Our regional limb service fits people who have lost a right hand below the elbow. We invite tenders for a modular myoelectric right hand with powered fingers and thumb, to be repaired in our own clinics.

1. Quantity: 100 hands a year. We pay no tooling charge.
2. Size: palm at most 100 mm wide and, at the knuckles, 32 mm thick. At most 210 mm from the forearm socket's floor to the longest fingertip. Mass at most 550 g.
3. The four fingers carry a 15 kg bag by its handle for as long as the wearer likes, without motor current.
4. An open finger closes in 0.4 s or less.
5. The wearer changes between hook, fist, key and pinch grips without using the other hand. Every digit reports touch.
6. It fits our forearm sockets: a bore for a 27.2 mm spigot, 7.5 mm deep; an unbroken round groove, 28.2 mm across, centred 5.4 mm above the floor; a fixed key at the back, for a notch 4 mm wide and 1.5 mm high; a four-pole coaxial plug in the middle. The plug brings 7.4 V, 6 A at most, and two muscle signals of 0 to 5 V.
7. The wearer takes the hand off without tools, and can turn it about the forearm. It stays put against 2 N m, at settings no more than 30 degrees apart.
8. A clinic changes any finger in five minutes with hand tools, without soldering or opening the palm.
9. A knock on any digit must not ruin its drive. The repair is a bench job with parts under 20 euros.
10. It withstands sweat, rain and splashes from hand washing, but not immersion.
11. Price: at most 9,000 euros a hand and 1,200 euros a spare finger.

We expect a maker with milling, turning and assembly of small precision work, and suppliers for casting, printing, sheet metal, plastics and rubber, gears, heat treatment, grinding, finishing and electronics.

## Design

**What the bag asks of a finger**

Fifteen kilograms is 147 N, or 36.8 N a finger. The handle lies on the first phalanx, 21.4 mm from the knuckle, so each knuckle holds 36.8 × 21.4 = 0.79 N m. It must do so without current. With the fingers closed, the handle is about 27 mm in front of the wrist's axis, which puts 4 N m of bending on the coupling besides the pull.

**Where six motors fit**

A motor inside each finger would leave the palm free. But even a 28 mm motor with its 16.5 mm worm shaft needs 44.5 mm, and the knuckle and middle joint are 32 mm apart. Tendons from the palm would have to be unhooked and tensioned whenever a finger is changed. So each finger is a module: a housing carries the knuckle, and a 10 × 43 mm gearmotor stands upright below it in the palm. The fingers are about 21 mm apart, the housings 14.5 mm wide. All four modules are the same, so a clinic stocks one spare.

A second motor for each middle joint would add 4 × 18 = 72 g. The pieces already add up to about 485 g, so that breaks the mass limit. A link from the housing bends the middle joint instead, about 1.5 times as fast as the knuckle near the open position.

**Holding without a brake**

Bevel gears would run back under the bag and need a brake. A single-start worm of module 0.6 on a 7 mm pitch diameter has a lead angle of 4.9 degrees. Its efficiency is about 45%, and below 50% a worm locks itself.

At 2 A the finger motor gives 2 × 2.5 mN m × 25 × 0.8 × 21 × 0.45 = 0.95 N m at the knuckle; I count on 0.9. At 1120 rpm the worm turns the knuckle at 320 degrees a second. I rate it at 300, so its 90 degrees take 0.3 s.

The worm is hardened, polished 420 stainless steel, the sector phosphor bronze with throated teeth. In a grip, a thrust ball bearing takes the worm's thrust: 0.79 N m / 6.32 mm = 125 N.

**What gives way in a knock**

A tooth 1.34 mm thick at the root, 1.23 mm high and 4 mm wide, in bronze that yields at 450 MPa, bears about 437 N, or 2.76 N m at the knuckle. A slipping clutch set at 2.3 N m, with two greased faces at 4 mm radius and a friction of 0.1, needs nearly 2,900 N of clamping, and the tongue is only 5.7 mm wide.

A brass pin, 5 mm from the knuckle, passes the torque instead. Its two 1.1 mm necks shear at 2 × 0.95 mm² × 240 MPa × 5 mm = 2.28 N m, 2.5 times the motor's peak. Each head then presses on its cheek with 228 N over 2 × 0.425 mm, or 268 MPa. That is about the yield of 6061, so phalanx and thumb root are 7075.

**A thumb that sets itself**

A thumb turned by hand would save a drive, but changing grip would take the other hand. The thumb therefore has two worm drives: 60 degrees of flexion and 90 of rotation. Its flexion motor swings inside the palm. The 43 mm motor would reach 21.5 mm behind the rotation axis and hit the cover; the 28 mm one reaches 6.5 mm. It is geared 36:1 and gives 0.63 N m at peak. Rotation uses the same motor on a 33-tooth wheel, for 0.97 N m. Two dowels 13.2 mm apart pass that to the carrier, at 73 N each.

Plain steel dowels would leave a knock to the wheel's teeth. These are 1.36 mm thick at the root and 3 mm wide, and bear about 338 N at 9.94 mm, or 3.36 N m. So the dowels are of brass, with 1 mm necks that shear at 2 × 0.785 mm² × 240 MPa × 6.6 mm = 2.49 N m, 2.6 times the motor's peak. They are pressed into the wheel but only bonded into the carrier, because pressing through a neck would crush it. The lower pivot is free in the carrier and passes no torque.

**A wrist for an unbroken groove**

Bayonet lugs can't enter a groove without gaps. Eighteen 3 mm balls can: a nut holds them out in the groove, and when it is screwed up by 1.3 mm they sink to 26.9 mm across, inside the spigot. The balls also form the bearing on which the hand turns. Their race is split between nut and wrist body, both of 420 with hardened, ground flanks.

A disc spring presses a grooved plate on nine rollers, with a stop every 20 degrees. At 320 N, 8.4 mm radius and a 39 degree flank, that gives 2.2 N m before friction.

**Shapes for 100 a year**

The palm has four deep sockets, motor wells and a bulkhead. A mould for it would need many slides, and its cost would fall on 100 hands a year. Milled aluminium would weigh 2.7 times as much for the same shape. Palm, cover, thumb and distal phalanges are sintered from PA12; the hollows in thumb and distal phalanges need holes for the powder. Prints scatter, so the phalanges' bush seats are reamed, and the seven screw holes between cover and palm are finished in one jig.

Housings, proximal phalanges and the thumb's root, block, carrier and bracket are milled from solid, with inside corners for small cutters. Most wrist parts, the worms, the shear pins and the thumb wheel's brass dowels are turned. Links, clips, plates and foam seals are cut by laser. Only the silicone fingertips need a mould.

Motors, thrust bearings, polymer bushes, steel dowels, standard screws, connectors and touch films are bought.

**Wires and water**

A small board under each module meets eight spring pins in the socket, so a finger has no plug to undo. The fingertip's lead runs in a groove of the link and takes a loose turn round each link screw, which absorbs the bending. The thumb's leads have a free loop and leave its open recess through a slit grommet.

Foam seals lie under each module and the cover, squeezed from 1.5 to 1 mm. A bulkhead separates the thumb's recess from the main board, and the recess has a drain. All six motors stalled would draw 4 × 2 + 2 × 0.9 = 9.8 A, so the controller holds the total to 6 A.

**Building and mending it**

Inserts, spring pins, seals and clips go into the palm first. Then come the thumb's rotation drive on its wrist plate, the collar, the thumb, the wrist coupling and the board. The finished modules slide in from above, then the cover closes; the ratchet goes in last, from below.

To change a finger, the clinic backs out one cone-point screw above the cover and pulls. The new finger finds home against its housing's top. To renew a shear pin, the knuckle pin is pressed out first.

The thumb wheel's dowels take longer. Cover, ratchet, wrist coupling, collar, thumb and the thumb's base come off, the sealant round the base is cut and later poured anew, and both pivots are pressed out. A punch then drives the broken ends out through 1.6 mm holes in the carrier. The thumb's sensor lead crosses one of these and its plug can't pass the carrier, so its contacts have to leave the plug before the thumb comes off. A glued dowel between wrist body and collar would sit in a blind hole and stop this repair, so an M2 set screw keeps the body from unscrewing; its key reaches it from below once the ratchet is out.

**Check against the brief**

1. Quantity: met. The processes suit 100 a year, with one small mould and some jigs. There is no tooling charge, so the hand's price has to carry these.
2. Size: met, at 88 mm wide, 28 mm thick and under 192 mm long. Mass: my budget was 425 g and the pieces add up to about 485 g; under 550, to be weighed.
3. Bag: missed, because of the palm; the worm is to be tested. Knuckle and pin have the strength, but a greased worm may creep under vibration. If it does, a plain bronze washer must replace the thrust ball bearing, so that friction grows with the load; that costs grip force. I also estimate 38 MPa at a corner of the thumb's recess with 147 N across the knuckles, which is high for printed nylon. A crack would drop the bag, so the palm needs a thicker wall and a rounder corner there, sized for a load that hangs for hours; that adds some mass. What stress the printed nylon bears for so long, and which wall and radius stay below it, have still to be worked out. In the wrist coupling I estimate 120 N on the worst ball; whether its ring and the forearm's groove bear that is to be tested.
4. Closing: 0.3 s at rated speed; run-up to be timed.
5. Grips: both thumb motions are powered and all five digits have touch films. The grips are to be tried. Pinch is weak: a straight fingertip has an effective lever of 82 + 1.5 × 50, about 155 mm, so the motor's peak gives 6 N. That is the price of speed from a 10 mm motor.
6. Socket and supply: the sizes match. The 6 A limit, which has to include the electronics' 60 mA, is to be tested. With several motors stalled, each grips less. The two muscle signals are divided down from 5 V to 3 V for the controller; reading them is to be tested as well.
7. Wrist: 20 degree steps, met. Holding torque and release by hand are to be tested.
8. Finger change: one screw and no wiring, met; the five minutes are to be timed.
9. Knocks: thumb rotation has its release in the wheel's brass dowels, which shear at 2.49 N m, between the motor's 0.97 and the 3.36 that the teeth bear. To renew them, the wrist coupling and then the thumb's base have to come off: a bench job, but a long one, and its parts are not costed. An open thumb's tip is about 91 mm from the rotation axis, so 2.49 / 0.091 = 27 N from the side is enough to shear them. Fingers and thumb flexion have the pin, but 2.28 / 0.155 = 15 N on a straight fingertip shears it, so pins will be used up; their price is not costed. A fully open finger pushed backward leans on its housing and loads the link, past the pin; to be tested.
10. Splashes: not met yet. In each finger's housing, the 2 mm hole for the fingertip's lead runs from the exposed top to the contacts, inside the foam seal. It must be filled with sealant round the lead, which isn't in the model yet; after that, the hand is to be tested.
11. Price: not costed. Printed nylon, one common finger module, shared worm parts and bought motors serve it.

The model that follows doesn't have the stronger palm from item 3 or the sealant from item 10 yet. I won't release it until the palm is redrawn, the sealant is added and the worm has held the bag under vibration.

design.py (build123d, millimetres) builds the pieces and their assembly, and ends with product, the parts list, where each made piece names the folder of its shop programs. Its other words: bodies: what moves as one, the first standing still; joins: how the copies of a body hold; joints: a tree, each at 0 in the pose drawn; stops: copies that meet at the end of a range; loops: pins that close a linkage; couples: gears, screws, belts and cables; followers: pushed along until they touch; cables: drawn only; order: each copy with the way it comes from, and how far; show: about six seconds of the product at work; stands: false if it is held, hung or bolted down; mounted: what a wall, door or bench holds; bends: pressed aside as the other moves; carries: the load of its use; yearly: how many are made in a year; spec: the ratings, loads, sizes and flows of such a product; drives: what moves each axis; tools: tool points with their payload; tolerances: datums, sizes and fits that matter, by piece. Part 1 of 3:

FILE: design.py
"""Modular myoelectric right hand: four plug-in finger modules, a thumb with two drives and a quick-disconnect wrist."""

import functools
import math

from build123d import *


# ---- Worm drive, the same in all six axes. Its frame: x the hinge, y toward the worm, z along the motor
MODULE, PRESSURE_ANGLE, BACKLASH = 0.6, 20, 0.06  # a mesh bears 0.08 of error in its centres
WORM_THINNER, ROOT_PLAY, GAP_FLOOR = 0.23, 0.13, 0.42  # the steel thread leaves more than half of the pitch to the bronze teeth; clearance and width at a gap's root
SECTOR_TEETH, SECTOR_W, SECTOR_HUB = 21, 4, 3.1  # teeth to the circle, face, hub radius
WHEEL_TEETH, WHEEL_W, WHEEL_RIM, WHEEL_END = 33, 3, 9, 107.5  # thumb rotation: the radius beside its teeth, and the direction in which they end
GAPS = {SECTOR_TEETH: [k * 360 / SECTOR_TEETH for k in range(-5, 3)], WHEEL_TEETH: [90 + k * 360 / WHEEL_TEETH for k in range(-9, 2)]}  # directions of the gaps that are cut
SHEAR_PIN_D, SHEAR_PIN_LENGTH, SHEAR_R, SHEAR_ANGLE = 2, 5.6, 5, 58  # the overload release: it alone passes the torque from sector to digit
SHEAR_NECK_D, SHEAR_NECK_W, SHEAR_PIN_PLAY = 1.1, 0.4, 0.01  # it shears at two necks, at 2.3 N m; its middle is a push fit, so that pressing it in doesn't crush them
SHIFT = {SECTOR_TEETH: 0.3, WHEEL_TEETH: 0.1}  # of the profile, in modules
WORM_PITCH_D, WORM_D, WORM_FROM, WORM_TO = 7, 8, -3.4, 2.2
WORM_COLLAR_D, WORM_SHOULDER_D, JOURNAL_PLAY = 5.4, 4.8, 0.03
WORM_MOUTH, WORM_BORE_DEPTH = (2.2, 3.2), 6.4  # the bore is round and free so far, and flatted from there on
LEAD_ANGLE = math.degrees(math.asin(MODULE / WORM_PITCH_D))  # 4.9 degrees: it locks itself
LEAD = math.pi * MODULE / math.cos(math.radians(LEAD_ANGLE))
MESH_CENTRES = {teeth: round(teeth * LEAD / (2 * math.pi) + shift * MODULE + WORM_PITCH_D / 2, 2) for teeth, shift in SHIFT.items()}
CENTRES, THUMB_CENTRES = MESH_CENTRES.values()
THRUST_BEARING, THRUST_Z, THRUST_ROOM = (4, 9, 4), -10, 0.5  # F4-9M: bore, outside, height; it takes the thrust of a grip
WORM_BUSH_T = 2  # under the thrust bearing; it is faced to suit the end float
END_BUSH, END_Z, END_FLOAT = (3, 5, 2), 2.5, 0.05  # its face takes the thrust of opening
CHAMBER_D, END_RELIEF_D, END_RELIEF = 8.4, 4.4, 0.5
MOTOR_Z = THRUST_Z - WORM_BUSH_T  # the face of the motor's pilot, which enters the bearing's seat
MOTOR_D, MOTOR_LENGTH, THUMB_MOTOR_LENGTH, MOTOR_PLAY = 10, 43, 28, 0.1
MOTOR_PITCH, MOTOR_THREAD, MOTOR_NOSE, MOTOR_RELIEF = 0.5, 6, 1, (10.2, 2)  # the tap runs out in the relief, and the motor stops on its shoulder
SHAFT_D, SHAFT_LENGTH, SHAFT_FLAT, SHAFT_PLAY = 2, 6, 0.75, 0.1  # the shaft floats in the worm's flatted bore: it passes on torque only
KNUCKLE_PIN, KNUCKLE_BUSH, BUSH_PROUD = (4, 12), (4, 5.5, 3), 0.1  # the bushes stand into the fork as thrust faces
LEAD_IN, PRESS, BOND = 0.3, 0.02, 0.02  # a bore's chamfer, a press fit's interference, a bonded seat's play

# ---- Knuckle housing, in the drive's frame
HOUSING_W, HOUSING_FRONT_W, HOUSING_FRONT, HOUSING_BACK, HOUSING_BOTTOM, HOUSING_TOP = 14.5, 13, -3, 16.5, -26, 11
HOUSING_BEVEL, HOUSING_FRONT_R, HOUSING_BACK_R = (0.5, 2.5), 2, 1.5
BOSS_R, BOSS_FACE_R, TOWER_FOOT, TOWER_FRONT, TOWER_R = 4.7, 6.5, (1.5, 3.6), 4.3, 1
FORK_W, FORK_BACK, FORK_FLOOR, FORK_R, FORK_SQUARED = 6, 6.9, -5.8, 2.1, -3.5  # down to the last, the corners are tighter, for the sector
CORNER_R = 1.6  # inside corners that a 3 mm cutter leaves
SECTOR_POCKET = (4.9, -2.1, 4.8, -7.4)  # width, front, back, floor
LINK_POCKET = (11.2, 5.3)  # back, floor: room for the link's eye and the lead's loop
BAND_Z, BAND_W, BAND_DEPTH, BAND_END, BAND_CUTTER_R = -16.25, 3.5, 0.8, -0.5, 5
LOCK_X, LOCK_SEAT_D = 3.8, 3.6  # the lock screw's 90 degree seat in the back
# The sensor's lead leaves the link in the fork, and goes by a groove in the top and a hole in the back corner to the foot
WIRE_HOLE, WIRE_HOLE_D, WIRE_GROOVE_FROM, WIRE_GROOVE_W, WIRE_GROOVE_DEPTH, WIRE_GROOVE_R = (-5.1, 14.4), 2, (-1.8, 9), 1.5, 3, 3
CONTACT_Y, CONTACT_BOARD, CONTACT_R, CONTACT_PITCH = 1.2, (11, 6, 0.8), 1.5, 2
CONTACT_ROOM, CHANNEL_DEPTH = (9, 4.4, 16), 3  # for the solder joints, and deep for lightness
CONTACT_CHANNEL = [WIRE_HOLE, (WIRE_HOLE[0], 5), (-2.5, CONTACT_Y)]  # for both leads, inside the seal

# ---- Finger: (y, z) with the knuckle at the origin and the index finger's bend; a third figure rounds that corner
LINK_ANCHOR, MIDDLE_JOINT, LINK_EYE = (7.5, 8), (3.5, 31.8), (-9.4, 3.2)  # the eye from the middle joint; the link's arm about that joint is never under 5.7
KNUCKLE_RANGE, KNUCKLE_STOP = (-10, 80), -10.5  # at the stop the heel lies on the housing's top: there the finger finds home, and an open hand leans on it
PROXIMAL_W, PROXIMAL_R, PROXIMAL_GAP, WINDOW_SILL, WINDOW_R, WINDOW_RIM = 15.6, 3, 10.6, 14.6, 2.4, 1
PROXIMAL_SIDE = [(-5.3, 2), (11, 2), (10.4, 18, 30), (8.2, 29, 20), (4.6, 36.5, 3.5), (-8.2, 36.5, 8.5), (-7, 11, 20)]
HEEL_CORNER, HEEL_R, HEEL_FOOT = 1.9, 1.1, [(0.4, 5.1, 3.5), (-9, 5)]  # y of the inside corner, its radius, and the way on to the front
BACK_WALL, BACK_WALL_TOP, LINK_SLOT_TOP = 7.8, 24.5, 21.5
TONGUE_W, TONGUE_R, TONGUE_NECK = 5.7, 5.4, [(-5, 10), (-5.85, 5), (-3.6, 2.8)]
TONGUE_EAR, TONGUE_PLAY = [(0, 0), (5.3, 0.9), (4.6, 5.2, 2), (1, 10)], 0.02  # round the shear pin; on the knuckle pin
SLOT_W, SLOT_FLOOR, SLOT_STEP = 4.1, -3.2, (-2.4, -3.2)  # for sector and link; with its pin sheared, a digit yields 45 degrees backward and 25 forward
PRINT_FIT, PRINT_PLAY = 0.1, 0.25  # a side: where adhesive keys a piece, and where a piece drops in
POWDER_HOLE_D = 4.5  # out of a printed hollow
DISTAL_W, DISTAL_TIP_W, DISTAL_R, DISTAL_LEAN, DISTAL_STEP, DISTAL_LENGTH, DISTAL_LIP = 15.6, 11.4, 4.7, 26.5, 13.8, 50.2, 0.9
DISTAL_SIDE = [(-14.9, 2.2), (1.4, 10.2), (-11.9, 30.5, 25), (-25.3, 44.9, 6), (-33.9, 36.1, 6), (-28.9, 26.5, 9), (-25, 22.2, 10)]
# From the step on, the finger is a silicone sleeve over a core, whose flat front carries the sensor and has a barb near the step
CORE_LEAN, CORE_W, CORE_TIP_W, CORE_EDGE, CORE_FRONT, CORE_FROM, CORE_TO = 29.5, 9.6, 7.6, 1, -8.3, 12.5, 46.6
CORE_SIDE = [(CORE_FRONT, CORE_FROM), (4.1, CORE_FROM), (2.5, 32, 20), (-1.2, CORE_TO, 3), (CORE_FRONT, CORE_TO, 3)]
CORE_HOLLOW = (5, 7.4, 17, 31)  # about the lead's way, for lightness: width, depth, from, to
CORE_BARB, CORE_SENSOR_Z, CORE_CHANNEL = (0.6, 16), 40, (-2.5, 4)  # height and place of the barb; y and first z of the lead's way
ROOT_W, ROOT_EDGE, ROOT_SLOT_W = 10, 0.6, 3.6
ROOT_SIDE = [(-14.5, 9.7), (-13.5, 5.3, 0.8), (-15.4, 3.5, 0.9), (-1, -7, 4), (4, -2, 4), (2.7, 6.7, 12), (-2.1, 15.3)]
ROOT_SLOT, ROOT_MOUTH = [(-12.5, 3.9), (-11.3, 5.9), (-9.4, 6.3), (-9.8, 9.6), (-5, 5.6), (6.5, 3.7), (6.5, -8), (-12.5, -8)], 4.3  # its roof flares into the lead's way; the mouth's top, on the palm side
MIDDLE_PIN, MIDDLE_KNURL, MIDDLE_BUSH, MIDDLE_PIN_END, MIDDLE_RELIEF = (3, 14), (3.06, 2), (3, 4.5, 3), 6.7, (2.5, 0.5)  # blind on the thumb's side
LINK_T, LINK_W, LINK_EYE_R, LINK_BOW, LINK_BOW_R = 3, 3.2, 2.1, [(5.5, -2.6), (11, -2.8), (20, 0.7)], 6
LINK_GROOVE, LINK_GROOVE_ENDS = (1, 0.7), ((2.8, -1.3), (24, 0.4), (27.6, -1.7))  # width and depth, for the sensor's lead
# The lead takes one loose turn round each link screw, which winds up from 2.4 to 1.85 in radius as the finger closes
SENSOR_LEAD_D, FRONT_LOOP, REAR_LOOP, LOOP_ROOM = 0.6, 14.8, 11.8, (3, 1)  # lengths of the two turns; radius and depth of the front one's room in the link
LINK_LENGTH = math.dist(LINK_ANCHOR, (MIDDLE_JOINT[0] + LINK_EYE[0], MIDDLE_JOINT[1] + LINK_EYE[1]))
LINK_HEAD_D, LINK_HEAD_H, LINK_HEAD_R, LINK_SCREW_KEY, LINK_SCREW_SOCKET, LINK_SEAT_D = 3.6, 1, 0.8, 1.3, 0.9, 4.4
LINK_HEAD_SUNK, LINK_SEAT_DEPTH = 1, 1.1  # the head stays clear of its seat: the shoulder takes the preload, and no cheek is drawn in
LINK_PIVOT_D, LINK_SCREW_PLAY, LINK_THREAD, LINK_RELIEF = 2.5, 0.04, 2, (1.5, 1)
REAR_SCREW, FRONT_SCREW = (10, 13.5), (6, 9)  # length to the shoulder, whole length
SENSOR_D, SENSOR_T, SENSOR_TAIL, SENSOR_CHANNEL_D = 5, 0.3, (3, 7), 3  # a film that a soft pad presses; its tail's width and reach
# x and z of the seated knuckle, fan, bend, and how far the module is drawn out
FINGERS = {"index": (33.55, 104.8, 2, 0, 56.5), "middle": (12.4, 108, 0, 15.5, 0), "ring": (-9, 108, 0, 24.5, 0), "little": (-29.8, 101.5, -2, 31, 0)}
KNUCKLE_Y = -6

# ---- Thumb. The block and the thumb lie in the drive's frame, with z pointing away from the palm and y down
THUMB_AXIS, THUMB_Z, THUMB_TURN, THUMB_REACH = (21.3, -7.5), 33, 11, 33.5
THUMB_TURN_RANGE, THUMB_FLEX_RANGE, THUMB_SECTOR_TURN = (-11, 79), (-18, 42), 35
BLOCK_TOP, BLOCK_END, BLOCK_BOSS_R, BLOCK_FACE_R, BLOCK_END_R, BLOCK_EDGE = 2, 9.5, 5.5, 4.2, 2, 1
BLOCK_POCKETS = ((7.8, 4.5), (6.2, FORK_BACK))  # half length, floor
BLOCK_SCREW, BLOCK_SCREW_LENGTH, BLOCK_THREAD = (5, 4.3), 12, 6
BLOCK_WIRE, BLOCK_WIRE_DEPTH, CARRIER_WIRE_D = ((7, -30), (7, -10), (2.6, -3.4)), 0.8, 1.6  # the sensor's lead goes on through the carrier
LEAD_COVER, LEAD_COVER_T = (3, 10, -29, 8, 1), 0.5  # over the sensor's lead, on the block's palm side
THUMB_W, THUMB_TIP_W, THUMB_R = 16.2, 14.6, 4.2
THUMB_SIDE = [(1.4, 10.2), (-23.3, 33.7), (-37.4, 40.2), (-62.8, 42.8, 5.5), (-61.5, 31.2, 4.6), (-42.5, 23.7, 40), (-30.5, 18, 10), (-7.5, -6)]
THUMB_HEEL = [(-12, -4), (-12, -12), (6, -12), (6, 16), (-1.5, 14), (-3.4, 8.5, 8), (-6.8, 3.5, 8)]
TANG_LEAN, TANG_H, TANG_LENGTH, TANG_R, ROOT_SLOT_END = 101, 9, 24, 2, 8.5  # the metal root, in the sector's frame: its tang is keyed in the thumb
THUMB_HOLLOW, THUMB_HOLLOW_W = [(-14.5, 21.6), (-24.5, 31.2), (-38, 37.6), (-56, 39.6), (-56, 34), (-42, 27.2), (-29.5, 21.4), (-21.6, 13.2)], 10.4
PAD_AT, PAD_LEAN, PAD_SIZE, PAD_T, PAD_PROUD = (-51.6, 27.3), 158.5, (8, 16), 2, 0.5  # a rubber pad over the sensor, on the inner face
PAD_SENSOR_Y, THUMB_CHANNEL, THUMB_CHANNEL_D = 3, ((4.4, -24.6, 23.4), (5.2, -4.4, 9)), 2  # the lead's way from the hollow to the heel
CARRIER_W, CARRIER_T, CARRIER_FRONT_R, CARRIER_BACK_R = 18, 7, 1, 2.5
CARRIER_H = HOUSING_BACK - BLOCK_TOP
WHEEL_DOWEL, WHEEL_DOWEL_X, WHEEL_DOWEL_SUNK, PIVOT_GAP = (2.5, 6), 6.6, 0.2, 0.1  # two dowels, in holes reamed through both, pass the torque from wheel to carrier
WHEEL_NECK_D, WHEEL_PUNCH_D = 1, 1.6  # the dowels shear at their necks, at 2.5 N m; a punch through the carrier drives out the broken ends
UPPER_PIVOT, LOWER_PIVOT, PIVOT_INTO = (4, 6), (4, 8), (2.7, 1.2)
# Bracket: from the thumb's axis at the carrier's underside
BRACKET_BASE, BRACKET_STEP, BRACKET_PLATE, BRACKET_EYE_R = -8, (-4.3, -6.8), 3.5, 4.3
BRACKET_NOSE = (MOTOR_Z - MOTOR_NOSE - MOTOR_THREAD, -6.7, 7.8, 19.2, 5)  # x from, x to, y from, y to, top
BRACKET_BODY = (6.2, 9.4, 10, 5.3, 2)  # x to, y from, top, radius about the worm, radius at the top
BRACKET_TOE, BRACKET_HEEL = [(BRACKET_NOSE[0], 3, 3), (-9.8, -3, 4), (BRACKET_STEP[0], -3)], 1.5
BRACKET_NECK = (-4.6, 0, 15)  # x from, x to, y to
BRACKET_WHEEL_SLOT = ((-8, 10.5), (-9.5, 8.4))  # x from, floor; its round end lies clear of the teeth
BRACKET_SCREWS = [(-10.2, 5.4), (-7.3, 0.2)]
GREASE_BOSS_Z, GREASE_BOSS_D, GREASE_BOSS_X, GREASE_SEAT_D, GREASE_SEAT_DEPTH, GREASE_THREAD = 3.6, 8, 10.2, 6, 2.5, 5

# ---- Palm. Rows: z, x from, x to, y front, y back, corner radius on the little finger's side and on the thumb's, hollow of the front
PALM_ROWS = [
    (17.5, -19.2, 19.2, -19.2, 19.2, 18.5, 18.5, 0),
    (20, -21.5, 23, -17.4, 18.4, 14, 14.5, 0),
    (23, -26.5, 27.5, -15.6, 17.2, 10, 11, 0),
    (26, -31.5, 31.2, -14.2, 16.2, 6.5, 8.5, 0),
    (29, -35.4, 34.6, -13.3, 15.5, 4.5, 7, 0),
    (35, -37.2, 39, -13, 15, 4, 5.5, 0.4),
    (42, -39, 42, -13, 15, 4, 4.5, 0.9),
    (50, -41, 44, -13, 15, 4, 4.5, 1.4),
    (58, -42.4, 44.6, -13, 15, 4, 4.5, 1.6),
    (68, -43.2, 44.6, -13, 15, 4, 4.5, 1.4),
    (82, -42.6, 44.4, -13, 15, 4, 4.5, 0.6),
    (102, -42.4, 44.2, -13, 15, 4, 4.5, 0),
]
CROWN_X, CROWN_Z, CROWN_R, CROWN_EDGE_R = 3, 100.3, 92, 3.6
WINDOW_X, WINDOW_SIDE = 11, [(-25, 29.5), (6.5, 29.5, 6), (0.8, 52.5, 3.5), (-25, 52.5)]
# The room inside, in rows like the palm's
ROOM_ROWS = [
    (21, -17.5, 19.3, -13, 17, 8, 8.5, 0),
    (26, -26.5, 28.6, -12.4, 13.8, 5, 5.4, 0),
    (30, -32.5, 32.5, -11.2, 13.4, 2.5, 4.5, 0),
    (36, -34.6, 36, -10.8, 13, 2, 2.5, 0.5),
    (44, -36.8, 39, -10.8, 13, 2, 2, 1),
    (54, -39, 40.8, -10.8, 13, 2, 2, 1.5),
    (71, -40.2, 41, -10.8, 13, 2, 2, 1.3),
]
COVER_Y, COVER_TOP, GASKET_T, GASKET_SQUEEZED, GASKET_W = 11.7, 78.5, 1.5, 1, 3.2  # closed-cell foam
COVER_SCREWS = [(-18.9, 74.5), (1.7, 74.5), (22.5, 74.5), (-38.8, 60), (-31.5, 33), (39.5, 52), (36, 38)]
COVER_BOSS_D, COVER_STOP_D, COVER_SCREW_LENGTH = 6, 4, 6
COVER_HOLE_D, COVER_INSERT_HOLE = 2.4, (3, 3.3)  # ISO 273 medium, and the insert's hole to the drill's cone: one jig plate places both, closer than a print holds
TIE_SCREWS, TIE_SCREW_Y, TIE_SCREW_LENGTH, TIE_THREAD = [-11, 1, 13], 16.4, 8, 4  # into the wrist plate: the cover is the palm's tie under a load on the knuckles
RECESS_WALL = (34.5, 46.5)  # the wall is solid beyond this x, up to this z
# A bulkhead shuts the open thumb recess off from the electronics, from the palm's front to the cover's gasket
BULKHEAD_X, BULKHEAD_T, BULKHEAD_ROOF, WELL_WALL = 8.3, 1.5, (52.8, 54.4), 1.1
BULKHEAD_STEP = (-2.5, 51.4, 36)  # under the middle finger's motor the roof is lower: y from, z, x to
BULKHEAD_GATE = [(-12, 21), (13, 21), (13, 39), (-0.7, 39), (-0.7, 30.9), (-10.6, 30.9), (-10.6, 26), (-12, 26)]  # for plate and bracket
# The thumb's two leads slip in from the back through a slit, and a slit grommet then holds them by their common sleeve
GROMMET_AT, GROMMET_SLIT, GROMMET = (8.3, 43.5), 1.2, (4, 2.5, 1, 6.5, 1.2)  # hole, bore, wall, flange and its thickness
VAULT = (-17, 20, -9.4, 6.5, 76)  # the room rises under the two middle sockets, for lightness: x from, x to, y from, y to, top
WHEEL_ROOM = 0.7  # round the thumb wheel's teeth
DRAIN, DRAIN_D = ((18.6, 7.5, 22), (24, 7.5, 17.5)), 2  # out of the recess
# The seal runs round the whole foot of a module, which stands on a ledge inside it
SOCKET_PLAY, SOCKET_LEAD_IN, MOTOR_ROOM_D, SEAL_W, SOCKET_LEDGE = 0.2, 0.6, 10.7, 1.4, (5.7, 3.8, 6.5)
WELL_GROOVE, WELL_FUNNEL, WELL_PLAY = (6, 0.6), (0.6, 1.5, 0.3), 0.7  # width and depth, for the motor's lead; the lead-in's flare, depth and shift to the front; under the can
PIN_BLOCK, HARNESS_SLOT = (8.2, 4.2, 2.5), (10.4, 3.2)  # the slot takes the tails, and lets the lead through with its plug on
WELL_NOTCH = (6.4, 2)  # width and depth: the wall between pin block and funnel is left open where it would be too thin to print
CLIP_T, CLIP_W, CLIP_FOOT, CLIP_BEND_R, CLIP_Y, CLIP_FREE = 0.3, 8, 2.5, 1.2, -4.2, 4.5
CLIP_LEANS, CLIP_FLANKS = (5, 45, -33), (1.95, 2.4)  # of leg, holding flank and lead-in; the flank bears on the band's lower edge and draws the module in
CLIP_ROOM = (1.8, -12, 1.2)  # depth, top, radius under the crown's edge
INSERT_LENGTH = {2: 3, 3: 4}  # by thread
LOCK_SCREW_LENGTH, LOCK_TIP_D, LOCK_TRAVEL, LOCK_DRAW = 5, 0.75, 1.5, 0.3  # its cone lies lower than the seat, and draws the module onto the ledge
# Main board: (x, z) in the palm, its underside at BOARD_Y
BOARD_Y, BOARD_T, BOARD_BOSS_D = -7.6, 1.2, 5.5
BOARD_OUTLINE = [(-26, 33, 2), (7.8, 33, 1), (7.8, 55, 1), (39, 55, 1), (39, 64.5, 1), (-37, 64.5, 1), (-37, 59, 1), (-35.5, 57.5, 1), (-35.5, 44.5, 2), (-34, 39, 2)]
BOARD_SCREWS = [(-19.7, 61), (22.2, 60), (-21.5, 36.2)]
FINGER_SOCKETS, FINGER_SOCKET_Z = [31.8, 12.4, -9, -29.3], 61.3
THUMB_SOCKETS = [(4.6, 50, 90), (-26.4, 41.5, 0)]  # x, z, turn: flexion, rotation
WRIST_SOCKET = (-4.5, 38.4)  # it faces the fingers, clear of the thumb's motor
SH_SIZE, INLET_SIZE, PLUG_OUT = (11, 4.2, 2.9), (11.9, 7.6, 2), 2

# ---- Wrist
COLLAR_D, COLLAR_Z, COLLAR_EDGE, COLLAR_SPIGOT = 39, 15.3, 0.5, (14, 3)
COLLAR_THREAD, COLLAR_PITCH, COLLAR_RELIEF, COLLAR_BOTTOM = 28, 1, (26.6, 1.5), 10.3
COLLAR_SCREW_R, COLLAR_SCREW_LENGTH, COLLAR_SEAT = 10, 10, (4.8, 3.9)
# Quick release: the balls' race is split between the body, below, and the nut's skirt, above. Tightened on the body's shoulder, the nut holds the balls out
# in the groove of the forearm's socket; screwed up to the collar, it lets them sink into a cove of the body, flush with the ring
NUT_D, NUT_STEP_D, NUT_BOTTOM, NUT_STEP, NUT_LIFT, NUT_R = 33.4, 29.4, 7.6, 8.4, 1.3, 1.6
NUT_FLOOR, NUT_RELIEF, SPANNER_HOLE = 8.9, (28.2, 1.5), (2, 1.2, 11.8)  # the hole's d, depth and z
JOURNAL_D, JOURNAL_FIT, NECK_D, SHOULDER_Z = 25, 0.1, 18.6, 6
STUD_D, STUD_PITCH, STUD_LENGTH, STUD_RELIEF, WRIST_SCREW, WRIST_SCREW_R = 12, 0.75, 7, (10.8, 1.2), (2, 6), 7.6  # the body screws into the collar; a set screw, tapped into the collar through the tight body, then keeps it from turning
RING_D, RING_H, RING_EDGE = 27.2, 7.5, 0.5
KEY_RING, KEY_RING_PRESS = (22.8, 3.1), 0.05  # bore and height; it is pressed into the ball ring, under the body
RING_KEYS, RING_KEY_R, RING_KEY_D = 6, 11.1, 2  # its round keyways hold the detent plate
RING_NOTCH = (4, 1.5)  # width and height, at the back: the socket's key takes the ratchet's torque there, through both rings
BALLS, BALL_D, BALL_R, BALL_Z, BALL_FIRST = 18, 3, 12.6, 5.4, 2
# Each ball goes into its greased pocket from the inside and is free there, behind a narrower mouth; the pockets lean, so that the drill passes over the far rim
POCKET_D, POCKET_MOUTH, POCKET_FLOOR, POCKET_LEAN = 3.1, 2.8, 0.55, 10  # the floor is counted from the ball's centre
# The balls, of hardened 440C, form one four-point bearing: with 15 kg in the hook grip the worst of them bears 120 N, at about 2200 MPa
RACE_D, RACE_PLAY, RACE_CONTACTS, COVE = 3.12, 0.01, (-74, 45), (11.95, 5.58)  # the flanks' section, where they touch the ball, and the centre of a sunk ball
# Ratchet: a disc spring presses a plate with 18 rounded grooves onto nine loose rollers in the body's end. In grease it holds every 20 degrees with 3 N m, at 1300 MPa
ROLLERS, ROLLER_D, ROLLER_LENGTH, ROLLER_PLAY, DETENT_R, DETENT_FIRST = 9, 1.5, 3, 0.05, 8.4, 30
DETENT_GROOVES, DETENT_LIFT, DETENT_CLIMB = 18, 0.33, 6.5  # a roller is out of its groove after so many degrees
DETENT_BORE, DETENT_T, DETENT_GAP, DETENT_PLAY = 13.4, 1.2, 0.25, 0.1
DISC_SPRING, DISC_FITTED = (22.5, 11.2, 0.6, 1.4), 1.05  # outside, bore, thickness, free height: 320 N as fitted, 400 N between two grooves
DETENT_HEAD, DETENT_SHOULDER_D, DETENT_RELIEF, DETENT_SCREW_TOP, DETENT_KEY = (14, 0.8), 11, (7, 1.2), 9, 5  # the screw is hollow, for the forearm's plug
COAX_D, COAX_PITCH, COAX_LENGTH, COAX_HEAD = 8, 0.75, 8, (10, 2.5)
PLATE_T, PLATE_OUTLINE, BRACKET_SCREW_LENGTH = 4, [(-14, -11, 7), (18, -11, 5), (18, COVER_Y, 1), (-14, COVER_Y, 1)], 8

# ---- Standard screws: pitch, head diameter, head height, key
PITCH = {2: 0.4, 2.5: 0.45, 3: 0.5}
CAP_HEAD = {2: (3.8, 2, 1.5), 2.5: (4.5, 2.5, 2)}
SUNK_HEAD = {2: (4.48, 1.24, 1.3), 2.5: (5.6, 1.55, 1.5)}
SET_KEY = {2: 0.9, 3: 1.5}
CLEARANCE = {2: 2.2, 2.5: 2.7}

PALM_BOTTOM, PALM_FLOOR, PALM_BACK = PALM_ROWS[0][0], ROOM_ROWS[0][0], PALM_ROWS[-1][4]
SOCKET_FLOOR = HOUSING_BOTTOM - GASKET_SQUEEZED
WELL_FLOOR = MOTOR_Z - MOTOR_LENGTH - WELL_PLAY
BLOCK_ROOT = CARRIER_T / 2 - THUMB_REACH
LOCK_Z, LOCK_DEPTH = BAND_Z - LOCK_DRAW, (LOCK_SEAT_D - LOCK_TIP_D) / 2 - LOCK_DRAW
DETENT_Z = DETENT_HEAD[1] + DISC_FITTED
BODY_BOTTOM = DETENT_Z + DETENT_T + DETENT_GAP
ROLLER_Z = DETENT_Z + DETENT_T - DETENT_LIFT + ROLLER_D / 2
NUT_TOP, RING_BORE, BODY_TOP = COLLAR_Z - NUT_LIFT, JOURNAL_D + JOURNAL_FIT, COLLAR_BOTTOM + STUD_LENGTH
UP = (Align.CENTER, Align.CENTER, Align.MIN)
DOWN = (Align.CENTER, Align.CENTER, Align.MAX)
ALONG_X, AGAINST_X, ALONG_Y, AGAINST_Y, AGAINST_Z = Rot(0, 90, 0), Rot(0, -90, 0), Rot(-90, 0, 0), Rot(90, 0, 0), Rot(180, 0, 0)


# ================================================================ Sketches and features that several pieces share

def polar(radius, angle):
    return radius * math.cos(math.radians(angle)), radius * math.sin(math.radians(angle))


def outline(corners):
    """A face through corners (u, v), or (u, v, r) where the corner is rounded."""
    points = [c[:2] for c in corners]
    if sum(a[0] * b[1] - b[0] * a[1] for a, b in zip(points, points[1:] + points[:1])) < 0:
        points.reverse()
    with BuildSketch() as sketch:
        Polygon(*points, align=None)
        for u, v, r in (c for c in corners if len(c) > 2):
            fillet(sketch.vertices().sort_by_distance((u, v, 0))[0], r)
    return sketch.sketch


def span(u0, u1, v0, v1, r=0):
    return outline([(u, v, r) if r else (u, v) for u, v in ((u0, v0), (u1, v0), (u1, v1), (u0, v1))])


def strip(points, width, radius):
    """A band with round ends along a line that bends with that radius."""
    with BuildSketch() as sketch:
        with BuildLine():
            FilletPolyline(*points, radius=radius)
            offset(amount=width / 2)
        make_face()
    return sketch.sketch


def turned(corners):
    """The solid about z of a half section (r, z)."""
    with BuildPart() as part:
        revolve(Plane.XZ * outline(corners), Axis.Z)
    return part.part


def bore(*steps, point=0, lead=0):
    """A stepped hole down from z = 0: steps are (diameter, depth); point is the drill's angle, lead the chamfer of the mouth."""
    corners, top = [(0, 0)], 0
    for d, depth in steps:
        corners += [(d / 2 + lead, 0), (d / 2, -lead)] if lead and not top else [(d / 2, -top)]
        corners.append((d / 2, -depth))
        top = depth
    return turned(corners + [(0, -top - (d / 2 / math.tan(math.radians(point / 2)) if point else 0))])


def tapped(d, depth, pitch=None):
    """A blind tapped hole, with three pitches of core hole under the thread."""
    pitch = pitch or PITCH[d]
    return bore((d, depth), (d - pitch, depth + 3 * pitch), point=140)


def sunk_hole(d, hole, depth):
    head = SUNK_HEAD[d][0]
    return turned([(0, 5), (head / 2 + 0.05, 5), (head / 2 + 0.05, 0.05), (hole / 2, (hole - head) / 2), (hole / 2, -depth), (0, -depth)])


def along(start, end):
    """The plane at start whose z points to end."""
    return Plane(start, z_dir=Vector(end) - Vector(start))


def worm_bore(mouth):
    """Motor seat, thread and its relief, the seat of pilot and thrust bearing, the worm's chamber and the end bush's seat, entered at z = mouth."""
    shoulder = MOTOR_Z - MOTOR_NOSE
    steps = [(MOTOR_D + MOTOR_PLAY, shoulder - MOTOR_THREAD), (MOTOR_D, shoulder - MOTOR_RELIEF[1]), (MOTOR_RELIEF[0], shoulder), (THRUST_BEARING[1], THRUST_Z + THRUST_BEARING[2] + THRUST_ROOM),
             (CHAMBER_D, END_Z), (END_BUSH[1], END_Z + END_BUSH[2]), (END_RELIEF_D, END_Z + END_BUSH[2] + END_RELIEF)]
    return Pos(0, 0, mouth) * AGAINST_Z * bore(*[(d, z - mouth) for d, z in steps if z > mouth], lead=LEAD_IN)


def pin_bore(d, width):
    """A reamed hole along x through that width, with a lead-in at both ends."""
    r, x = d / 2, width / 2
    return ALONG_X * turned([(0, -x), (r + LEAD_IN, -x), (r, LEAD_IN - x), (r, x - LEAD_IN), (r + LEAD_IN, x), (0, x)])


def link_screw_hole(width, screw):
    """From the +x side: room for the head, the pivot's bore down to its shoulder, and the thread in the far cheek."""
    return Pos(width / 2, 0, 0) * ALONG_X * bore((LINK_SEAT_D, LINK_SEAT_DEPTH), (LINK_PIVOT_D, LINK_HEAD_SUNK + screw[0]), (LINK_THREAD, width), lead=LEAD_IN)


def wheel_radii(teeth):
    """Root, pitch and tip, in the middle plane."""
    pitch = teeth * LEAD / (2 * math.pi)
    return MESH_CENTRES[teeth] - WORM_D / 2 - ROOT_PLAY, pitch, pitch + (SHIFT[teeth] + 1) * MODULE


def gap_flank(teeth, z, side, count=5):
    """One flank (side 1 or -1) of the gap that points along x, at height z and from the root outward: what the worm's flank rolls out, so that the two touch along a line."""
    (_, pitch, tip), centres = wheel_radii(teeth), MESH_CENTRES[teeth]
    rise, lean, half = LEAD / (2 * math.pi), math.tan(math.radians(PRESSURE_ANGLE)), (LEAD / 2 - WORM_THINNER + BACKLASH) / 2
    floor, crest = (math.sqrt(r * r - z * z) for r in (WORM_D / 2 + ROOT_PLAY, WORM_D / 2))
    points = [polar(centres - floor, math.degrees(side * GAP_FLOOR / 2 / (centres - floor) + rise * math.atan2(z, floor) / pitch))]
    for k in range(count):
        y = crest + (centres - tip - crest) * k / (count - 1)  # from the worm's axis
        r = math.hypot(y, z)
        axial = side * (half + (WORM_PITCH_D / 2 - r) * lean) + rise * math.atan2(z, y)
        touch = (pitch + y - centres) / (side * lean * y / r + rise * z / r ** 2)  # there the flank's normal runs through the pitch point
        points.append(polar(math.hypot(centres - y, touch), math.degrees(math.atan2(touch, centres - y) + (axial - touch) / pitch)))
    return [(x, y, z) for x, y in points]


def tooth_gap(teeth, width):
    sections = []
    for k in range(-2, 3):
        (low_root, *low), (high_root, *high) = (gap_flank(teeth, k * (width + 0.2) / 4, side) for side in (-1, 1))
        with BuildLine() as line:
            Polyline(low[0], low_root, high_root, high[0])
            Spline(*high)
            Line(high[-1], low[-1])
            Spline(*reversed(low))
        sections.append(Face(line.wire()))
    with BuildPart() as gap:
        loft(sections)
    return gap.part


def worm_wheel(plan, teeth, width, hole):
    """A wheel with throated teeth about z, centred on z = 0."""
    gap = tooth_gap(teeth, width)
    with BuildPart() as wheel:
        extrude(plan, width / 2, both=True)
        for direction in GAPS[teeth]:
            add(Rot(0, 0, direction) * gap, mode=Mode.SUBTRACT)
        add(AGAINST_X * pin_bore(hole, width), mode=Mode.SUBTRACT)
    return wheel.part


def sector_outline():
    """The rim from the first gap to an ear round the shear pin, and from there round the hub."""
    (root, _, tip), first = wheel_radii(SECTOR_TEETH), GAPS[SECTOR_TEETH][0]
    ear = tip - SHEAR_R
    over, under = SHEAR_ANGLE + math.degrees(math.acos((SECTOR_HUB - ear) / SHEAR_R)), first - math.degrees(math.acos(SECTOR_HUB / root))
    off_ear = Vector(polar(SHEAR_R, SHEAR_ANGLE)) + polar(ear, over)
    with BuildSketch() as sketch:
        with BuildLine():
            RadiusArc(polar(tip, first), polar(tip, SHEAR_ANGLE), -tip)
            RadiusArc(polar(tip, SHEAR_ANGLE), off_ear, -ear)
            Line(off_ear, polar(SECTOR_HUB, over))
            RadiusArc(polar(SECTOR_HUB, over), polar(SECTOR_HUB, under), -SECTOR_HUB)
            Line(polar(SECTOR_HUB, under), polar(root, first))
            Line(polar(root, first), polar(tip, first))
        make_face()
    return sketch.sketch


def tongue_side(neck):
    """The round end, the ear round the shear pin, and a neck that goes on from the ear."""
    with BuildSketch() as sketch:
        Circle(TONGUE_R)
        add(outline(TONGUE_EAR + neck))
    return sketch.sketch


def slot_plans(end):
    """(x, z) and y of the floor of the slot for the sector: it is open below, over a step that keeps the tongue's front whole."""
    (step_y, step_z), x = SLOT_STEP, SLOT_W / 2
    return [(span(-x, x, -TONGUE_R - 2 * CORNER_R, end, CORNER_R), step_y), (span(-x, x, step_z, end, CORNER_R), SLOT_FLOOR)]


def tongue_cuts(end):
    """The slot, and the holes of knuckle pin and shear pin."""
    with BuildPart() as cuts:
        for plan, floor in slot_plans(end):
            extrude(Plane.XZ.offset(-floor) * plan, -20)
        add(pin_bore(KNUCKLE_PIN[0] + TONGUE_PLAY, TONGUE_W))
        with Locations(Pos(0, *polar(SHEAR_R, SHEAR_ANGLE)) * ALONG_X):
            Cylinder(SHEAR_PIN_D / 2, TONGUE_W)
    return cuts.part


def side_edges(part, least):
    """The edges round both side faces of a piece that was extruded along x."""
    return [edge for face in part.faces() if abs(face.normal_at().X) > least for edge in face.edges()]


def sensor_outline(grow=0):
    """The head about the origin, and the tail toward -y."""
    with BuildSketch() as sketch:
        Circle(SENSOR_D / 2 + grow)
        add(span(-SENSOR_TAIL[0] / 2 - grow, SENSOR_TAIL[0] / 2 + grow, -SENSOR_TAIL[1] - grow, 0))
    return sketch.sketch


def sensor_seat(depth):
    """The sensor's bed on z = 0, and a hole of that depth for its lead at the end of the tail."""
    with BuildPart() as bed:
        extrude(sensor_outline(PRINT_PLAY), SENSOR_T + 0.5)
        with Locations((0, -SENSOR_TAIL[1] - SENSOR_CHANNEL_D / 4, SENSOR_T + 0.5)):
            Cylinder(SENSOR_CHANNEL_D / 2 + 0.1, depth + SENSOR_T + 0.5, align=DOWN)
    return bed.part


# ================================================================ Finger module

def housing_section(grow=0):
    front, back = HOUSING_FRONT_W / 2 + grow, HOUSING_W / 2 + grow
    half = [(front, HOUSING_FRONT - grow, HOUSING_FRONT_R + grow), (front, HOUSING_BEVEL[0]), (back, HOUSING_BEVEL[1]), (back, HOUSING_BACK + grow, HOUSING_BACK_R + grow)]
    return outline(half + [(-c[0], *c[1:]) for c in reversed(half)])


def housing_side():
    with BuildSketch() as sketch:
        add(outline([(HOUSING_FRONT, HOUSING_BOTTOM), (HOUSING_BACK, HOUSING_BOTTOM), (HOUSING_BACK, HOUSING_TOP), (TOWER_FRONT, HOUSING_TOP, TOWER_R), TOWER_FOOT, (HOUSING_FRONT, 0)]))
        Circle(BOSS_R)
        for near in ((HOUSING_FRONT, -BOSS_R, 0), (*TOWER_FOOT, 0)):
            fillet(sketch.vertices().sort_by_distance(near)[0], CORNER_R)
    return sketch.sketch


def band_path():
    """Where the centre of the disc cutter runs that leaves the band."""
    x, y, r = HOUSING_FRONT_W / 2 - BAND_DEPTH + BAND_CUTTER_R, HOUSING_FRONT + BAND_DEPTH - BAND_CUTTER_R, HOUSING_FRONT_R - BAND_DEPTH + BAND_CUTTER_R
    return [(-x, BAND_END), (-x, y), (x, y), (x, BAND_END)], r


def fork_plan(back, r=FORK_R):
    return span(-FORK_W / 2, FORK_W / 2, -2 * BOSS_R, back, r)


def sector_pocket():
    width, front, back, _ = SECTOR_POCKET
    return span(-width / 2, width / 2, front, back, CORNER_R)


def wire_groove():
    with BuildSketch() as sketch:
        SlotCenterPoint([(a + b) / 2 for a, b in zip(WIRE_GROOVE_FROM, WIRE_HOLE)], WIRE_HOLE, WIRE_GROOVE_W)
    return sketch.sketch


@functools.cache
def make_knuckle_housing():
    band, band_r = band_path()
    with BuildPart() as housing:
        extrude(Plane.YZ * housing_side(), HOUSING_W / 2, both=True)
        fillet(housing.edges().filter_by(Axis.Z).group_by(Axis.Y)[-1], HOUSING_BACK_R)
        with BuildSketch(Plane.XY.offset(HOUSING_BOTTOM)):  # the narrower front
            add(span(-HOUSING_W, HOUSING_W, -HOUSING_W, HOUSING_BEVEL[1]))
            add(housing_section(), mode=Mode.SUBTRACT)
        extrude(amount=-HOUSING_BOTTOM - BOSS_R, mode=Mode.SUBTRACT)
        for side in (1, -1):  # spot faces round the knuckle
            with BuildSketch(Plane.YZ.offset(side * HOUSING_FRONT_W / 2)):
                Circle(BOSS_FACE_R)
            extrude(amount=side * 2, mode=Mode.SUBTRACT)
        extrude(Plane.XY.offset(BAND_Z) * strip(band, 2 * BAND_CUTTER_R, band_r), BAND_W / 2, both=True, mode=Mode.SUBTRACT)
        # the fork, with room for the link above and the sector below
        extrude(Plane.XY.offset(FORK_FLOOR) * fork_plan(FORK_BACK), 20, mode=Mode.SUBTRACT)
        extrude(Plane.XY.offset(FORK_SQUARED) * fork_plan(FORK_BACK, CORNER_R), 20, mode=Mode.SUBTRACT)
        extrude(Plane.XY.offset(LINK_POCKET[1]) * fork_plan(LINK_POCKET[0]), 10, mode=Mode.SUBTRACT)
        extrude(Plane.XY.offset(SECTOR_POCKET[3]) * sector_pocket(), 3, mode=Mode.SUBTRACT)
        add(Pos(0, CENTRES, 0) * worm_bore(HOUSING_BOTTOM), mode=Mode.SUBTRACT)
        add(pin_bore(KNUCKLE_BUSH[1], HOUSING_FRONT_W), mode=Mode.SUBTRACT)
        add(Pos(0, *LINK_ANCHOR) * link_screw_hole(HOUSING_W, REAR_SCREW), mode=Mode.SUBTRACT)
        add(Pos(LOCK_X, HOUSING_BACK, BAND_Z) * ALONG_Y * turned([(0, 0), (LOCK_SEAT_D / 2, 0), (0, -LOCK_SEAT_D / 2)]), mode=Mode.SUBTRACT)
        # the contact board's seat, and the ways of the two leads to it
        extrude(Plane.XY.offset(HOUSING_BOTTOM) * contact_seat(), CONTACT_BOARD[2], mode=Mode.SUBTRACT)
        for room, depth in ((contact_room(), CONTACT_ROOM[2]), (strip(CONTACT_CHANNEL, WIRE_GROOVE_W, WIRE_GROOVE_R), CHANNEL_DEPTH)):
            extrude(Plane.XY.offset(HOUSING_BOTTOM) * room, depth, mode=Mode.SUBTRACT)
        with Locations((*WIRE_HOLE, HOUSING_BOTTOM)):
            Cylinder(WIRE_HOLE_D / 2, HOUSING_TOP - HOUSING_BOTTOM, align=UP, mode=Mode.SUBTRACT)
        extrude(Plane.XY.offset(HOUSING_TOP) * wire_groove(), -WIRE_GROOVE_DEPTH, mode=Mode.SUBTRACT)
    return housing.part


def contact_seat():
    x, y = CONTACT_BOARD[0] / 2 + 0.1, CONTACT_BOARD[1] / 2 + 0.1
    return span(-x, x, CONTACT_Y - y, CONTACT_Y + y, CORNER_R)


def contact_room():
    x, y = CONTACT_ROOM[0] / 2, CONTACT_ROOM[1] / 2
    return span(-x, x, CONTACT_Y - y, CONTACT_Y + y, FORK_R)


def heel_line():
    """The underside, from the back to the front; at the stop, its first stretch lies on the housing's top."""
    on_top = lambda y: (y, HOUSING_TOP / math.cos(math.radians(KNUCKLE_STOP)) - y * math.tan(math.radians(KNUCKLE_STOP)))
    return [on_top(PROXIMAL_SIDE[1][0] + 2), (*on_top(HEEL_CORNER), HEEL_R), *HEEL_FOOT]


def proximal_heel():
    line = heel_line()
    return outline([(line[-1][0], 0), (line[0][0], 0), *line])


def proximal_side():
    with BuildSketch() as sketch:
        add(outline(PROXIMAL_SIDE))
        add(proximal_heel(), mode=Mode.SUBTRACT)
    return sketch.sketch


def proximal_tongue():
    with BuildSketch() as sketch:
        add(tongue_side(TONGUE_NECK))
        fillet(sketch.vertices().sort_by_distance((*TONGUE_NECK[-1], 0))[0], CORNER_R)
    return sketch.sketch


def window_plan(sill):
    return span(-PROXIMAL_GAP / 2, PROXIMAL_GAP / 2, sill, 45, WINDOW_R)


PROXIMAL_FRONT = Plane((0, *PROXIMAL_SIDE[-1][:2]), x_dir=(1, 0, 0), z_dir=(0, PROXIMAL_SIDE[-1][1] - PROXIMAL_SIDE[-2][1], PROXIMAL_SIDE[-2][0] - PROXIMAL_SIDE[-1][0]))

@functools.cache
def make_proximal_phalanx():
    with BuildPart() as window:  # from the front down to the back wall, with a rounded rim
        extrude(Plane.XZ.offset(-BACK_WALL) * window_plan(WINDOW_SILL), 16.5)
        extrude(PROXIMAL_FRONT * span(-PROXIMAL_W, PROXIMAL_W, 0, 40), 2)
        fillet(window.faces().filter_by(PROXIMAL_FRONT).sort_by(Axis.Y)[-1].inner_wires()[0].edges(), WINDOW_RIM)
    with BuildPart() as phalanx:
        extrude(Plane.YZ * outline(PROXIMAL_SIDE), PROXIMAL_W / 2, both=True)
        fillet([e for e in side_edges(phalanx, 0.9) if e.center().Z > PROXIMAL_SIDE[0][1] + 1], PROXIMAL_R)
        extrude(Plane.YZ * proximal_heel(), PROXIMAL_W, both=True, mode=Mode.SUBTRACT)
        extrude(Plane.YZ * proximal_tongue(), TONGUE_W / 2, both=True)
        add(window.part, mode=Mode.SUBTRACT)
        extrude(Plane.XZ * window_plan(BACK_WALL_TOP), -15, mode=Mode.SUBTRACT)
        add(tongue_cuts(LINK_SLOT_TOP), mode=Mode.SUBTRACT)
        with Locations(Pos(-PROXIMAL_W / 2, *MIDDLE_JOINT) * AGAINST_X):
            depth = PROXIMAL_W / 2 + MIDDLE_PIN_END
            add(bore((MIDDLE_PIN[0], depth), (MIDDLE_RELIEF[0], depth + MIDDLE_RELIEF[1]), lead=LEAD_IN), mode=Mode.SUBTRACT)
    return phalanx.part


LINK_INSERT = Pos(-ROOT_W / 2, *LINK_EYE) * AGAINST_X  # takes the front link screw
LENGTHWISE, CORE = Rot(DISTAL_LEAN, 0, 0), Rot(CORE_LEAN, 0, 0)
CORE_SENSOR = CORE * Pos(0, CORE_FRONT + SENSOR_T, CORE_SENSOR_Z) * AGAINST_Y


def distal_skin():
    """The fingertip's outside, from the step on."""
    taper = (DISTAL_W - DISTAL_TIP_W) / 2 / (DISTAL_LENGTH - DISTAL_STEP)
    half = [(DISTAL_W / 2 + taper * (DISTAL_STEP - z), z) for z in (0, DISTAL_LENGTH + 10)]
    with BuildPart() as skin:
        extrude(Plane.YZ * outline(DISTAL_SIDE), DISTAL_W, both=True)
        extrude(LENGTHWISE * (Plane.XZ * outline(half + [(-x, z) for x, z in reversed(half)])), 30, both=True, mode=Mode.INTERSECT)
        fillet([e for e in side_edges(skin, 0.9) if (LENGTHWISE.inverse() * Pos(e.center())).position.Z > DISTAL_STEP], DISTAL_R)
        split(bisect_by=Plane(LENGTHWISE).offset(DISTAL_STEP))
        fillet(skin.faces().sort_by(Axis.Z.located(LENGTHWISE))[0].edges(), DISTAL_LIP)
    return skin.part


def fingertip_core():
    """Along its own z, the way in which the sleeve is pulled on."""
    half = [(CORE_W / 2, CORE_FROM), (CORE_TIP_W / 2, CORE_TO + 1)]
    with BuildPart() as core:
        extrude(Plane.YZ * outline(CORE_SIDE), CORE_W, both=True)
        extrude(Plane.XZ * outline(half + [(-x, z) for x, z in reversed(half)]), 30, both=True, mode=Mode.INTERSECT)
        fillet([e for e in side_edges(core, 0.9) if e.center().Z > CORE_FROM + 1], CORE_EDGE)
        extrude(Plane.YZ * span(CORE_FRONT - 1, CORE_FRONT + CORE_BARB[0], 0, CORE_BARB[1]), CORE_W, both=True, mode=Mode.SUBTRACT)
    return core.part


@functools.cache
def make_fingertip():
    with BuildPart() as sleeve:
        add(CORE.inverse() * distal_skin())
        add(fingertip_core(), mode=Mode.SUBTRACT)
    return sleeve.part


@functools.cache
def make_distal_phalanx():
    (channel_y, channel_from), (width, depth, start, end) = CORE_CHANNEL, CORE_HOLLOW
    with BuildPart() as phalanx:
        extrude(Plane.YZ * outline(ROOT_SIDE), ROOT_W / 2, both=True)
        fillet(side_edges(phalanx, 0.9), ROOT_EDGE)
        split(bisect_by=Plane(LENGTHWISE).offset(DISTAL_STEP), keep=Keep.BOTTOM)
        add(CORE * fingertip_core())
        add(pin_bore(MIDDLE_BUSH[1] + BOND, ROOT_W), mode=Mode.SUBTRACT)
        add(Pos(0, *LINK_EYE) * link_screw_hole(ROOT_W, FRONT_SCREW), mode=Mode.SUBTRACT)
        add(LINK_INSERT * bore((3, ROOT_W / 2)), mode=Mode.SUBTRACT)
        extrude(Plane.YZ * outline(ROOT_SLOT), ROOT_SLOT_W / 2, both=True, mode=Mode.SUBTRACT)
        extrude(Plane.XZ.offset(-LINK_EYE[0]) * span(-ROOT_SLOT_W / 2, ROOT_SLOT_W / 2, -8, ROOT_MOUTH, 1.4), 10, mode=Mode.SUBTRACT)
        add(CORE_SENSOR * sensor_seat(channel_y - CORE_FRONT + 1.5), mode=Mode.SUBTRACT)
        with Locations(CORE * Pos(0, channel_y, channel_from)):
            Cylinder(SENSOR_CHANNEL_D / 2, CORE_SENSOR_Z - SENSOR_TAIL[1] - 1 - channel_from, align=UP, mode=Mode.SUBTRACT)
        extrude(CORE * Pos(0, channel_y, start) * span(-width / 2, width / 2, -depth / 2, depth / 2, 2), end - start, mode=Mode.SUBTRACT)
        with Locations(CORE * Pos(0, channel_y, (start + end) / 2) * ALONG_Y):  # lets the powder out, under the sleeve
            Cylinder(POWDER_HOLE_D / 2, 10, align=UP, mode=Mode.SUBTRACT)
    return phalanx.part


def link_outline():
    with BuildSketch() as sketch:
        add(strip([(0, 0), *LINK_BOW, (LINK_LENGTH, 0)], LINK_W, LINK_BOW_R))
        with Locations((0, 0), (LINK_LENGTH, 0)):
            Circle(LINK_EYE_R)
    return sketch.sketch


LINK_WIRE = [LINK_GROOVE_ENDS[0], *LINK_BOW, *LINK_GROOVE_ENDS[1:]]


@functools.cache
def make_link():
    with BuildPart() as link:
        extrude(link_outline(), LINK_T / 2, both=True)
        with Locations((0, 0), (LINK_LENGTH, 0)):
            Hole(LINK_PIVOT_D / 2)
        extrude(Plane.XY.offset(-LINK_T / 2) * strip(LINK_WIRE, LINK_GROOVE[0], WIRE_GROOVE_R), LINK_GROOVE[1], mode=Mode.SUBTRACT)
        with Locations((LINK_LENGTH, 0, -LINK_T / 2)):
            Cylinder(*LOOP_ROOM, align=UP, mode=Mode.SUBTRACT)
    return link.part


def link_screw_section(plain, length):
    pivot, head, tip, neck, thread_from = (LINK_PIVOT_D - LINK_SCREW_PLAY) / 2, LINK_HEAD_D / 2, LINK_THREAD / 2, LINK_RELIEF[0] / 2, -plain - LINK_RELIEF[1]
    return [(0, LINK_HEAD_H), (head, LINK_HEAD_H, LINK_HEAD_R), (head, 0), (pivot, 0), (pivot, -plain), (neck, -plain), (neck, thread_from), (tip, thread_from),
            (tip, LEAD_IN - length), (tip - LEAD_IN, -length), (0, -length)]


def link_screw(plain, length):
    with BuildPart() as screw:
        revolve(Plane.XZ * outline(link_screw_section(plain, length)), Axis.Z)
        with BuildSketch(Plane.XY.offset(LINK_HEAD_H)):
            RegularPolygon(LINK_SCREW_KEY / 2, 6, major_radius=False)
        extrude(amount=-LINK_SCREW_SOCKET, mode=Mode.SUBTRACT)
    return screw.part


@functools.cache
def make_rear_link_screw():
    return link_screw(*REAR_SCREW)


@functools.cache
def make_front_link_screw():
    return link_screw(*FRONT_SCREW)


def worm_section():
    """Half the blank, from the motor's end to the far journal."""
    journal, collar, tip, shoulder, end = (d / 2 for d in (THRUST_BEARING[0] - JOURNAL_PLAY, WORM_COLLAR_D, WORM_D, WORM_SHOULDER_D, END_BUSH[0] - JOURNAL_PLAY))
    seat, top, edge = THRUST_Z + THRUST_BEARING[2], END_Z + END_BUSH[2], MODULE
    return [(0, MOTOR_Z), (journal - LEAD_IN, MOTOR_Z), (journal, MOTOR_Z + LEAD_IN), (journal, seat), (collar, seat), (collar, WORM_FROM), (tip - edge, WORM_FROM), (tip, WORM_FROM + edge),
            (tip, WORM_TO - edge), (tip - edge, WORM_TO), (shoulder, WORM_TO), (shoulder, END_Z - END_FLOAT), (end, END_Z - END_FLOAT), (end, top - LEAD_IN), (end - LEAD_IN, top), (0, top)]


def shaft_section(play=0):
    with BuildSketch() as sketch:
        Circle((SHAFT_D + play) / 2)
        add(span(SHAFT_FLAT + play / 2, SHAFT_D, -SHAFT_D, SHAFT_D), mode=Mode.SUBTRACT)
    return sketch.sketch


def worm_groove():
    """Root radius, and the groove's width there."""
    root = WORM_PITCH_D / 2 - 1.25 * MODULE
    return root, LEAD / 2 - 2.5 * MODULE * math.tan(math.radians(PRESSURE_ANGLE)) + WORM_THINNER


@functools.cache
def make_worm():
    root, width = worm_groove()
    out = WORM_D / 2 + 0.2
    mouth = width / 2 + (out - root) * math.tan(math.radians(PRESSURE_ANGLE))
    with BuildPart() as turn:
        sweep(Plane.XZ * outline([(root, -width / 2), (out, -mouth), (out, mouth), (root, width / 2)]), Helix(LEAD, LEAD, root, mode=Mode.PRIVATE), is_frenet=True)
    with BuildPart() as worm:
        revolve(Plane.XZ * outline(worm_section()), Axis.Z)
        for k in range(-3, 2):  # a tooth faces -y at z = 0
            add(Pos(0, 0, (k + 0.75) * LEAD) * turn.part, mode=Mode.SUBTRACT)
        extrude(Plane.XY.offset(MOTOR_Z) * shaft_section(SHAFT_PLAY), WORM_BORE_DEPTH, mode=Mode.SUBTRACT)
        with Locations(Pos(0, 0, MOTOR_Z) * AGAINST_Z):
            add(bore(WORM_MOUTH, point=140, lead=LEAD_IN), mode=Mode.SUBTRACT)
            add(bore((2 * SHAFT_FLAT + SHAFT_PLAY, WORM_BORE_DEPTH + 1), point=140), mode=Mode.SUBTRACT)  # pilot, with room for the broach's chips
    return worm.part


def worm_bush_section():
    inside, outside = THRUST_BEARING[0] / 2, (THRUST_BEARING[1] - BOND) / 2
    return [(inside, 0), (outside, 0), (outside, WORM_BUSH_T - LEAD_IN), (outside - LEAD_IN, WORM_BUSH_T), (inside, WORM_BUSH_T)]


@functools.cache
def make_worm_bush():
    with BuildPart() as bush:
        revolve(Plane.XZ * outline(worm_bush_section()), Axis.Z)
    return bush.part


@functools.cache
def make_worm_sector():
    with BuildPart() as sector:
        add(worm_wheel(sector_outline(), SECTOR_TEETH, SECTOR_W, KNUCKLE_PIN[0] - PRESS))
        with Locations(polar(SHEAR_R, SHEAR_ANGLE)):
            Hole(SHEAR_PIN_D / 2)
    return sector.part


SHEAR_PLANE = (SECTOR_W + SLOT_W) / 4  # in the gap between the sector and each cheek of the tongue


def shear_pin_section():
    """A head that is pressed into each cheek, a neck across each shear plane, and the middle, which lies in the sector."""
    head, neck, middle = (d / 2 for d in (SHEAR_PIN_D + PRESS, SHEAR_NECK_D, SHEAR_PIN_D - SHEAR_PIN_PLAY))
    end, outer, inner, lead = SHEAR_PIN_LENGTH / 2, SHEAR_PLANE + SHEAR_NECK_W / 2, SHEAR_PLANE - SHEAR_NECK_W / 2, 0.15
    half = [(0, end), (head - lead, end), (head, end - lead), (head, outer), (neck, outer), (neck, inner), (middle, inner)]
    return half + [(r, -z) for r, z in reversed(half)]


@functools.cache
def make_shear_pin():
    with BuildPart() as pin:
        revolve(Plane.XZ * outline(shear_pin_section()), Axis.Z)
    return pin.part


def contact_outline():
    x, y = CONTACT_BOARD[0] / 2, CONTACT_BOARD[1] / 2
    return span(-x, x, -y, y, CONTACT_R)


@functools.cache
def make_contact_board():
    with BuildPart() as board:
        extrude(contact_outline(), CONTACT_BOARD[2])
    return board.part


# ================================================================ Thumb

def block_side():
    with BuildSketch() as sketch:
        add(outline([(BLOCK_TOP, BLOCK_ROOT), (HOUSING_BACK, BLOCK_ROOT), (HOUSING_BACK, BLOCK_END, BLOCK_END_R), (BLOCK_TOP, BLOCK_END, BLOCK_END_R)]))
        Circle(BLOCK_BOSS_R)
        fillet([v for v in sketch.vertices() if abs(v.X - BLOCK_TOP) < 0.01 and abs(v.Y) < BLOCK_BOSS_R], CORNER_R)
    return sketch.sketch


def block_pocket(half):
    return span(-FORK_W / 2, FORK_W / 2, -half, half, CORNER_R)


def block_groove():
    return strip(BLOCK_WIRE, WIRE_GROOVE_W, WIRE_GROOVE_R)
